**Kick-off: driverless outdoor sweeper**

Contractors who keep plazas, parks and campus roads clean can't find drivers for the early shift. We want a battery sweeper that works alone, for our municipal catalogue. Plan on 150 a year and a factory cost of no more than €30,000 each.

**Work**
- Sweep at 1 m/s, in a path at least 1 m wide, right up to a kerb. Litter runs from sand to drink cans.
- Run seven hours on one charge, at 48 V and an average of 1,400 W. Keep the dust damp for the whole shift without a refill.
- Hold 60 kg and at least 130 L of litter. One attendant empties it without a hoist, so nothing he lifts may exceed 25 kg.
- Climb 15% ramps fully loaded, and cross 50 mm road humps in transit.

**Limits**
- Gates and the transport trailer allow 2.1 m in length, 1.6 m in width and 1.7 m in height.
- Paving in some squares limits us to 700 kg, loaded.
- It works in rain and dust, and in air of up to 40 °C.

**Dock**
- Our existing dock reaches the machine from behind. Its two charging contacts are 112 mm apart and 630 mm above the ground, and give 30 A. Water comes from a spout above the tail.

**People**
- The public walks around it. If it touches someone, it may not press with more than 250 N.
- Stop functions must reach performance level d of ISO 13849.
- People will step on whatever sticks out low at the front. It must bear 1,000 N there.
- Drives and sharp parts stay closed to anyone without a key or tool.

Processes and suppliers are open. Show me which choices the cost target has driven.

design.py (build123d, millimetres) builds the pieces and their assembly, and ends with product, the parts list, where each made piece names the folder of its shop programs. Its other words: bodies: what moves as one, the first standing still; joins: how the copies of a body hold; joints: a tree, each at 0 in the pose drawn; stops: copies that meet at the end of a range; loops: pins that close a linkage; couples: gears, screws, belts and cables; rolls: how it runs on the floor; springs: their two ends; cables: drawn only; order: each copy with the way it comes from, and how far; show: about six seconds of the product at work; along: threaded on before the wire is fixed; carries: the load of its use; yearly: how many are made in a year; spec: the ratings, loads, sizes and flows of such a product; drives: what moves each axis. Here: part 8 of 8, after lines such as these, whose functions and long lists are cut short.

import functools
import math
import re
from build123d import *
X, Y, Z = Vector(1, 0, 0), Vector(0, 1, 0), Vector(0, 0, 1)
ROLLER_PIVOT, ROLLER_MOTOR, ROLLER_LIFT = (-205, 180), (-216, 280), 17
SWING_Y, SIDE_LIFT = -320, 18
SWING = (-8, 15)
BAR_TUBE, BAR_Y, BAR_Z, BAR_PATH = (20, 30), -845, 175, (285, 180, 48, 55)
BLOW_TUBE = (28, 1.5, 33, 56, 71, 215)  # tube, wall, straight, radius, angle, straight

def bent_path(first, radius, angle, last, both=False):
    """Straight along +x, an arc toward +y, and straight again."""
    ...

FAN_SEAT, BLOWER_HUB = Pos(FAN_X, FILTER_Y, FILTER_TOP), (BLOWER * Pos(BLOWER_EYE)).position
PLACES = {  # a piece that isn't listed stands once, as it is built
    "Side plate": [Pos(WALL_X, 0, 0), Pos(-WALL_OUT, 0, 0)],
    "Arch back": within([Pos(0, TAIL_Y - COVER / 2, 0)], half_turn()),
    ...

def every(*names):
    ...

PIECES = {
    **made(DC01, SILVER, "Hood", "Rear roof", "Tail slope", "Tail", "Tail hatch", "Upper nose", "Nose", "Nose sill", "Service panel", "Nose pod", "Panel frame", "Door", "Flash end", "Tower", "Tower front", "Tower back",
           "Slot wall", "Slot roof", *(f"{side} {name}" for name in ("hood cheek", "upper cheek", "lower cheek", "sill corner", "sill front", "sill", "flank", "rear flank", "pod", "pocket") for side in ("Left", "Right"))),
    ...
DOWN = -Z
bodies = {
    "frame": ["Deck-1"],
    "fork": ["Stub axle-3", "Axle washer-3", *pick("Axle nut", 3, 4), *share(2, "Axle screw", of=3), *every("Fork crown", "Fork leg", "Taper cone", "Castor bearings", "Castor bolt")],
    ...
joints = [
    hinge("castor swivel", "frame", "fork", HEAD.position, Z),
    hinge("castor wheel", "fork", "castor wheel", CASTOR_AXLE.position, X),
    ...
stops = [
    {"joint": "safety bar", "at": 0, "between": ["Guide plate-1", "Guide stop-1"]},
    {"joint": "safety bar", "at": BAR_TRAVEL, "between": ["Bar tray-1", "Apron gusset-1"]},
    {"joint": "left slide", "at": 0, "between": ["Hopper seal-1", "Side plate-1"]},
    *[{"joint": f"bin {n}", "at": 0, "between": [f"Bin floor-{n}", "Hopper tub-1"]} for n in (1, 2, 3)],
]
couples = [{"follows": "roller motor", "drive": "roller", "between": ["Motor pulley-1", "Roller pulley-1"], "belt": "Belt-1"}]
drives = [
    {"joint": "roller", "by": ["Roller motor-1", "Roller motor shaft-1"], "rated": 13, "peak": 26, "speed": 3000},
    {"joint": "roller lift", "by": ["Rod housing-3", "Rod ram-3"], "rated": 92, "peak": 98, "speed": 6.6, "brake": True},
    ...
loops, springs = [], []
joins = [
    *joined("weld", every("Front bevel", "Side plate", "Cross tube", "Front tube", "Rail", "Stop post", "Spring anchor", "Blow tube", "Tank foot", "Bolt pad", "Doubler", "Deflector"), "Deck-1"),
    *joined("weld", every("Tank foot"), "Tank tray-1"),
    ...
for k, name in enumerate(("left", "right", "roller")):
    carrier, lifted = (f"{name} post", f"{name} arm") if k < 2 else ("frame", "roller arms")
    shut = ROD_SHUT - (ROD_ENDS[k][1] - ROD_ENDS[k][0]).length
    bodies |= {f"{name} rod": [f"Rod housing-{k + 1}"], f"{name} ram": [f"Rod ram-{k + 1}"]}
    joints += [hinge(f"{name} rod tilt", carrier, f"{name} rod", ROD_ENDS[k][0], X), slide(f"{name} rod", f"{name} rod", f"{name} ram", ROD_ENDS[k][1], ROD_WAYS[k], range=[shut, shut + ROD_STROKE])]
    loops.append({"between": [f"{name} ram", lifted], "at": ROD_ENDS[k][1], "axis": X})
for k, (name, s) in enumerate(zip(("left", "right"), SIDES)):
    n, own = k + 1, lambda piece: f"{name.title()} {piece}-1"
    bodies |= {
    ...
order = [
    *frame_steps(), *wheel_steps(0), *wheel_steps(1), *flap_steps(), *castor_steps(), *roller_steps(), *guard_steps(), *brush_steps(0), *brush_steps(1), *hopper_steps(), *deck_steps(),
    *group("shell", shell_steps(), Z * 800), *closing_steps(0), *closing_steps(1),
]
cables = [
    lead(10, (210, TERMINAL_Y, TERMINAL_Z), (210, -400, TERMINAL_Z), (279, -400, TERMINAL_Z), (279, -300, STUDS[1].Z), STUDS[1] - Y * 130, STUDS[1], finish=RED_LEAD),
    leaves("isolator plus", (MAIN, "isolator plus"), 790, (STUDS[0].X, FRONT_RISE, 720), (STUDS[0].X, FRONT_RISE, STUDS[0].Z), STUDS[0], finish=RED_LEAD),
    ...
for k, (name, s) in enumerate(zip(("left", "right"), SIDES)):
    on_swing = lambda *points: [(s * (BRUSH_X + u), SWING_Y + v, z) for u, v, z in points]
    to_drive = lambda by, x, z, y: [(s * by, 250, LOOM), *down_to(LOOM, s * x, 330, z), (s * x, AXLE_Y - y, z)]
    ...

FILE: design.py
product = {
    "name": "Autonomous outdoor sweeper",
    "yearly": 150,
    "pieces": PIECES,
    "bodies": bodies,
    "joins": joins,
    "joints": joints,
    "stops": stops,
    "loops": loops,
    "couples": couples,
    "springs": springs,
    "drives": drives,
    "rolls": {"along": -Y, "wheels": [["left wheel", "Tyre-1"], ["right wheel", "Tyre-2"], ["castor wheel", "Castor wheel-1"]]},
    "cables": cables,
    "order": order,
    "show": [
        {"move": {"left lift": SIDE_LIFT, "right lift": SIDE_LIFT, "roller lift": ROLLER_LIFT, "shaker": 1440}, "seconds": 1},
        {"move": {"left lift": 0, "right lift": 0, "roller lift": 0}, "seconds": 1},
        {"move": {"roll": 500, "left swing": SWING[0], "right swing": SWING[0], "left brush": 720, "right brush": 720, "roller": 1440, "fan": 2880, "blower": 2880, "box vent": 2880, "shell vent": 2880}, "seconds": 2.5, "steady": True},
        {"move": {"roll": 800, "left swing": SWING[1], "left brush": 1152, "right brush": 1152, "roller": 2304, "fan": 4608, "blower": 4608, "box vent": 4608, "shell vent": 4608}, "seconds": 1.5, "steady": True},
    ],
    "carries": [{"on": every("Bin floor"), "newtons": 600}, {"on": ["Tank-1"], "newtons": 400}],
    "spec": {"size": [1800, 1300, 1520], "grams": 500000, "volts": 48, "watts": 1400, "run_hours": 7,
             "loads": [{"on": "Safety bar-1", "newtons": 1000, "way": DOWN, "at": (BAR_PATH[0], BAR_Y, BAR_Z + BAR_TUBE[1] / 2)}],  # someone steps on the bar
             "flows": [{"of": "air", "bar": 0.015, "in": BLOWER_HUB + Y * 10, "out": (PLACES["Blow tube"][0] * Pos(bent_path(*BLOW_TUBE[2:5], 25)[1])).position, "bore": 20}]},
}
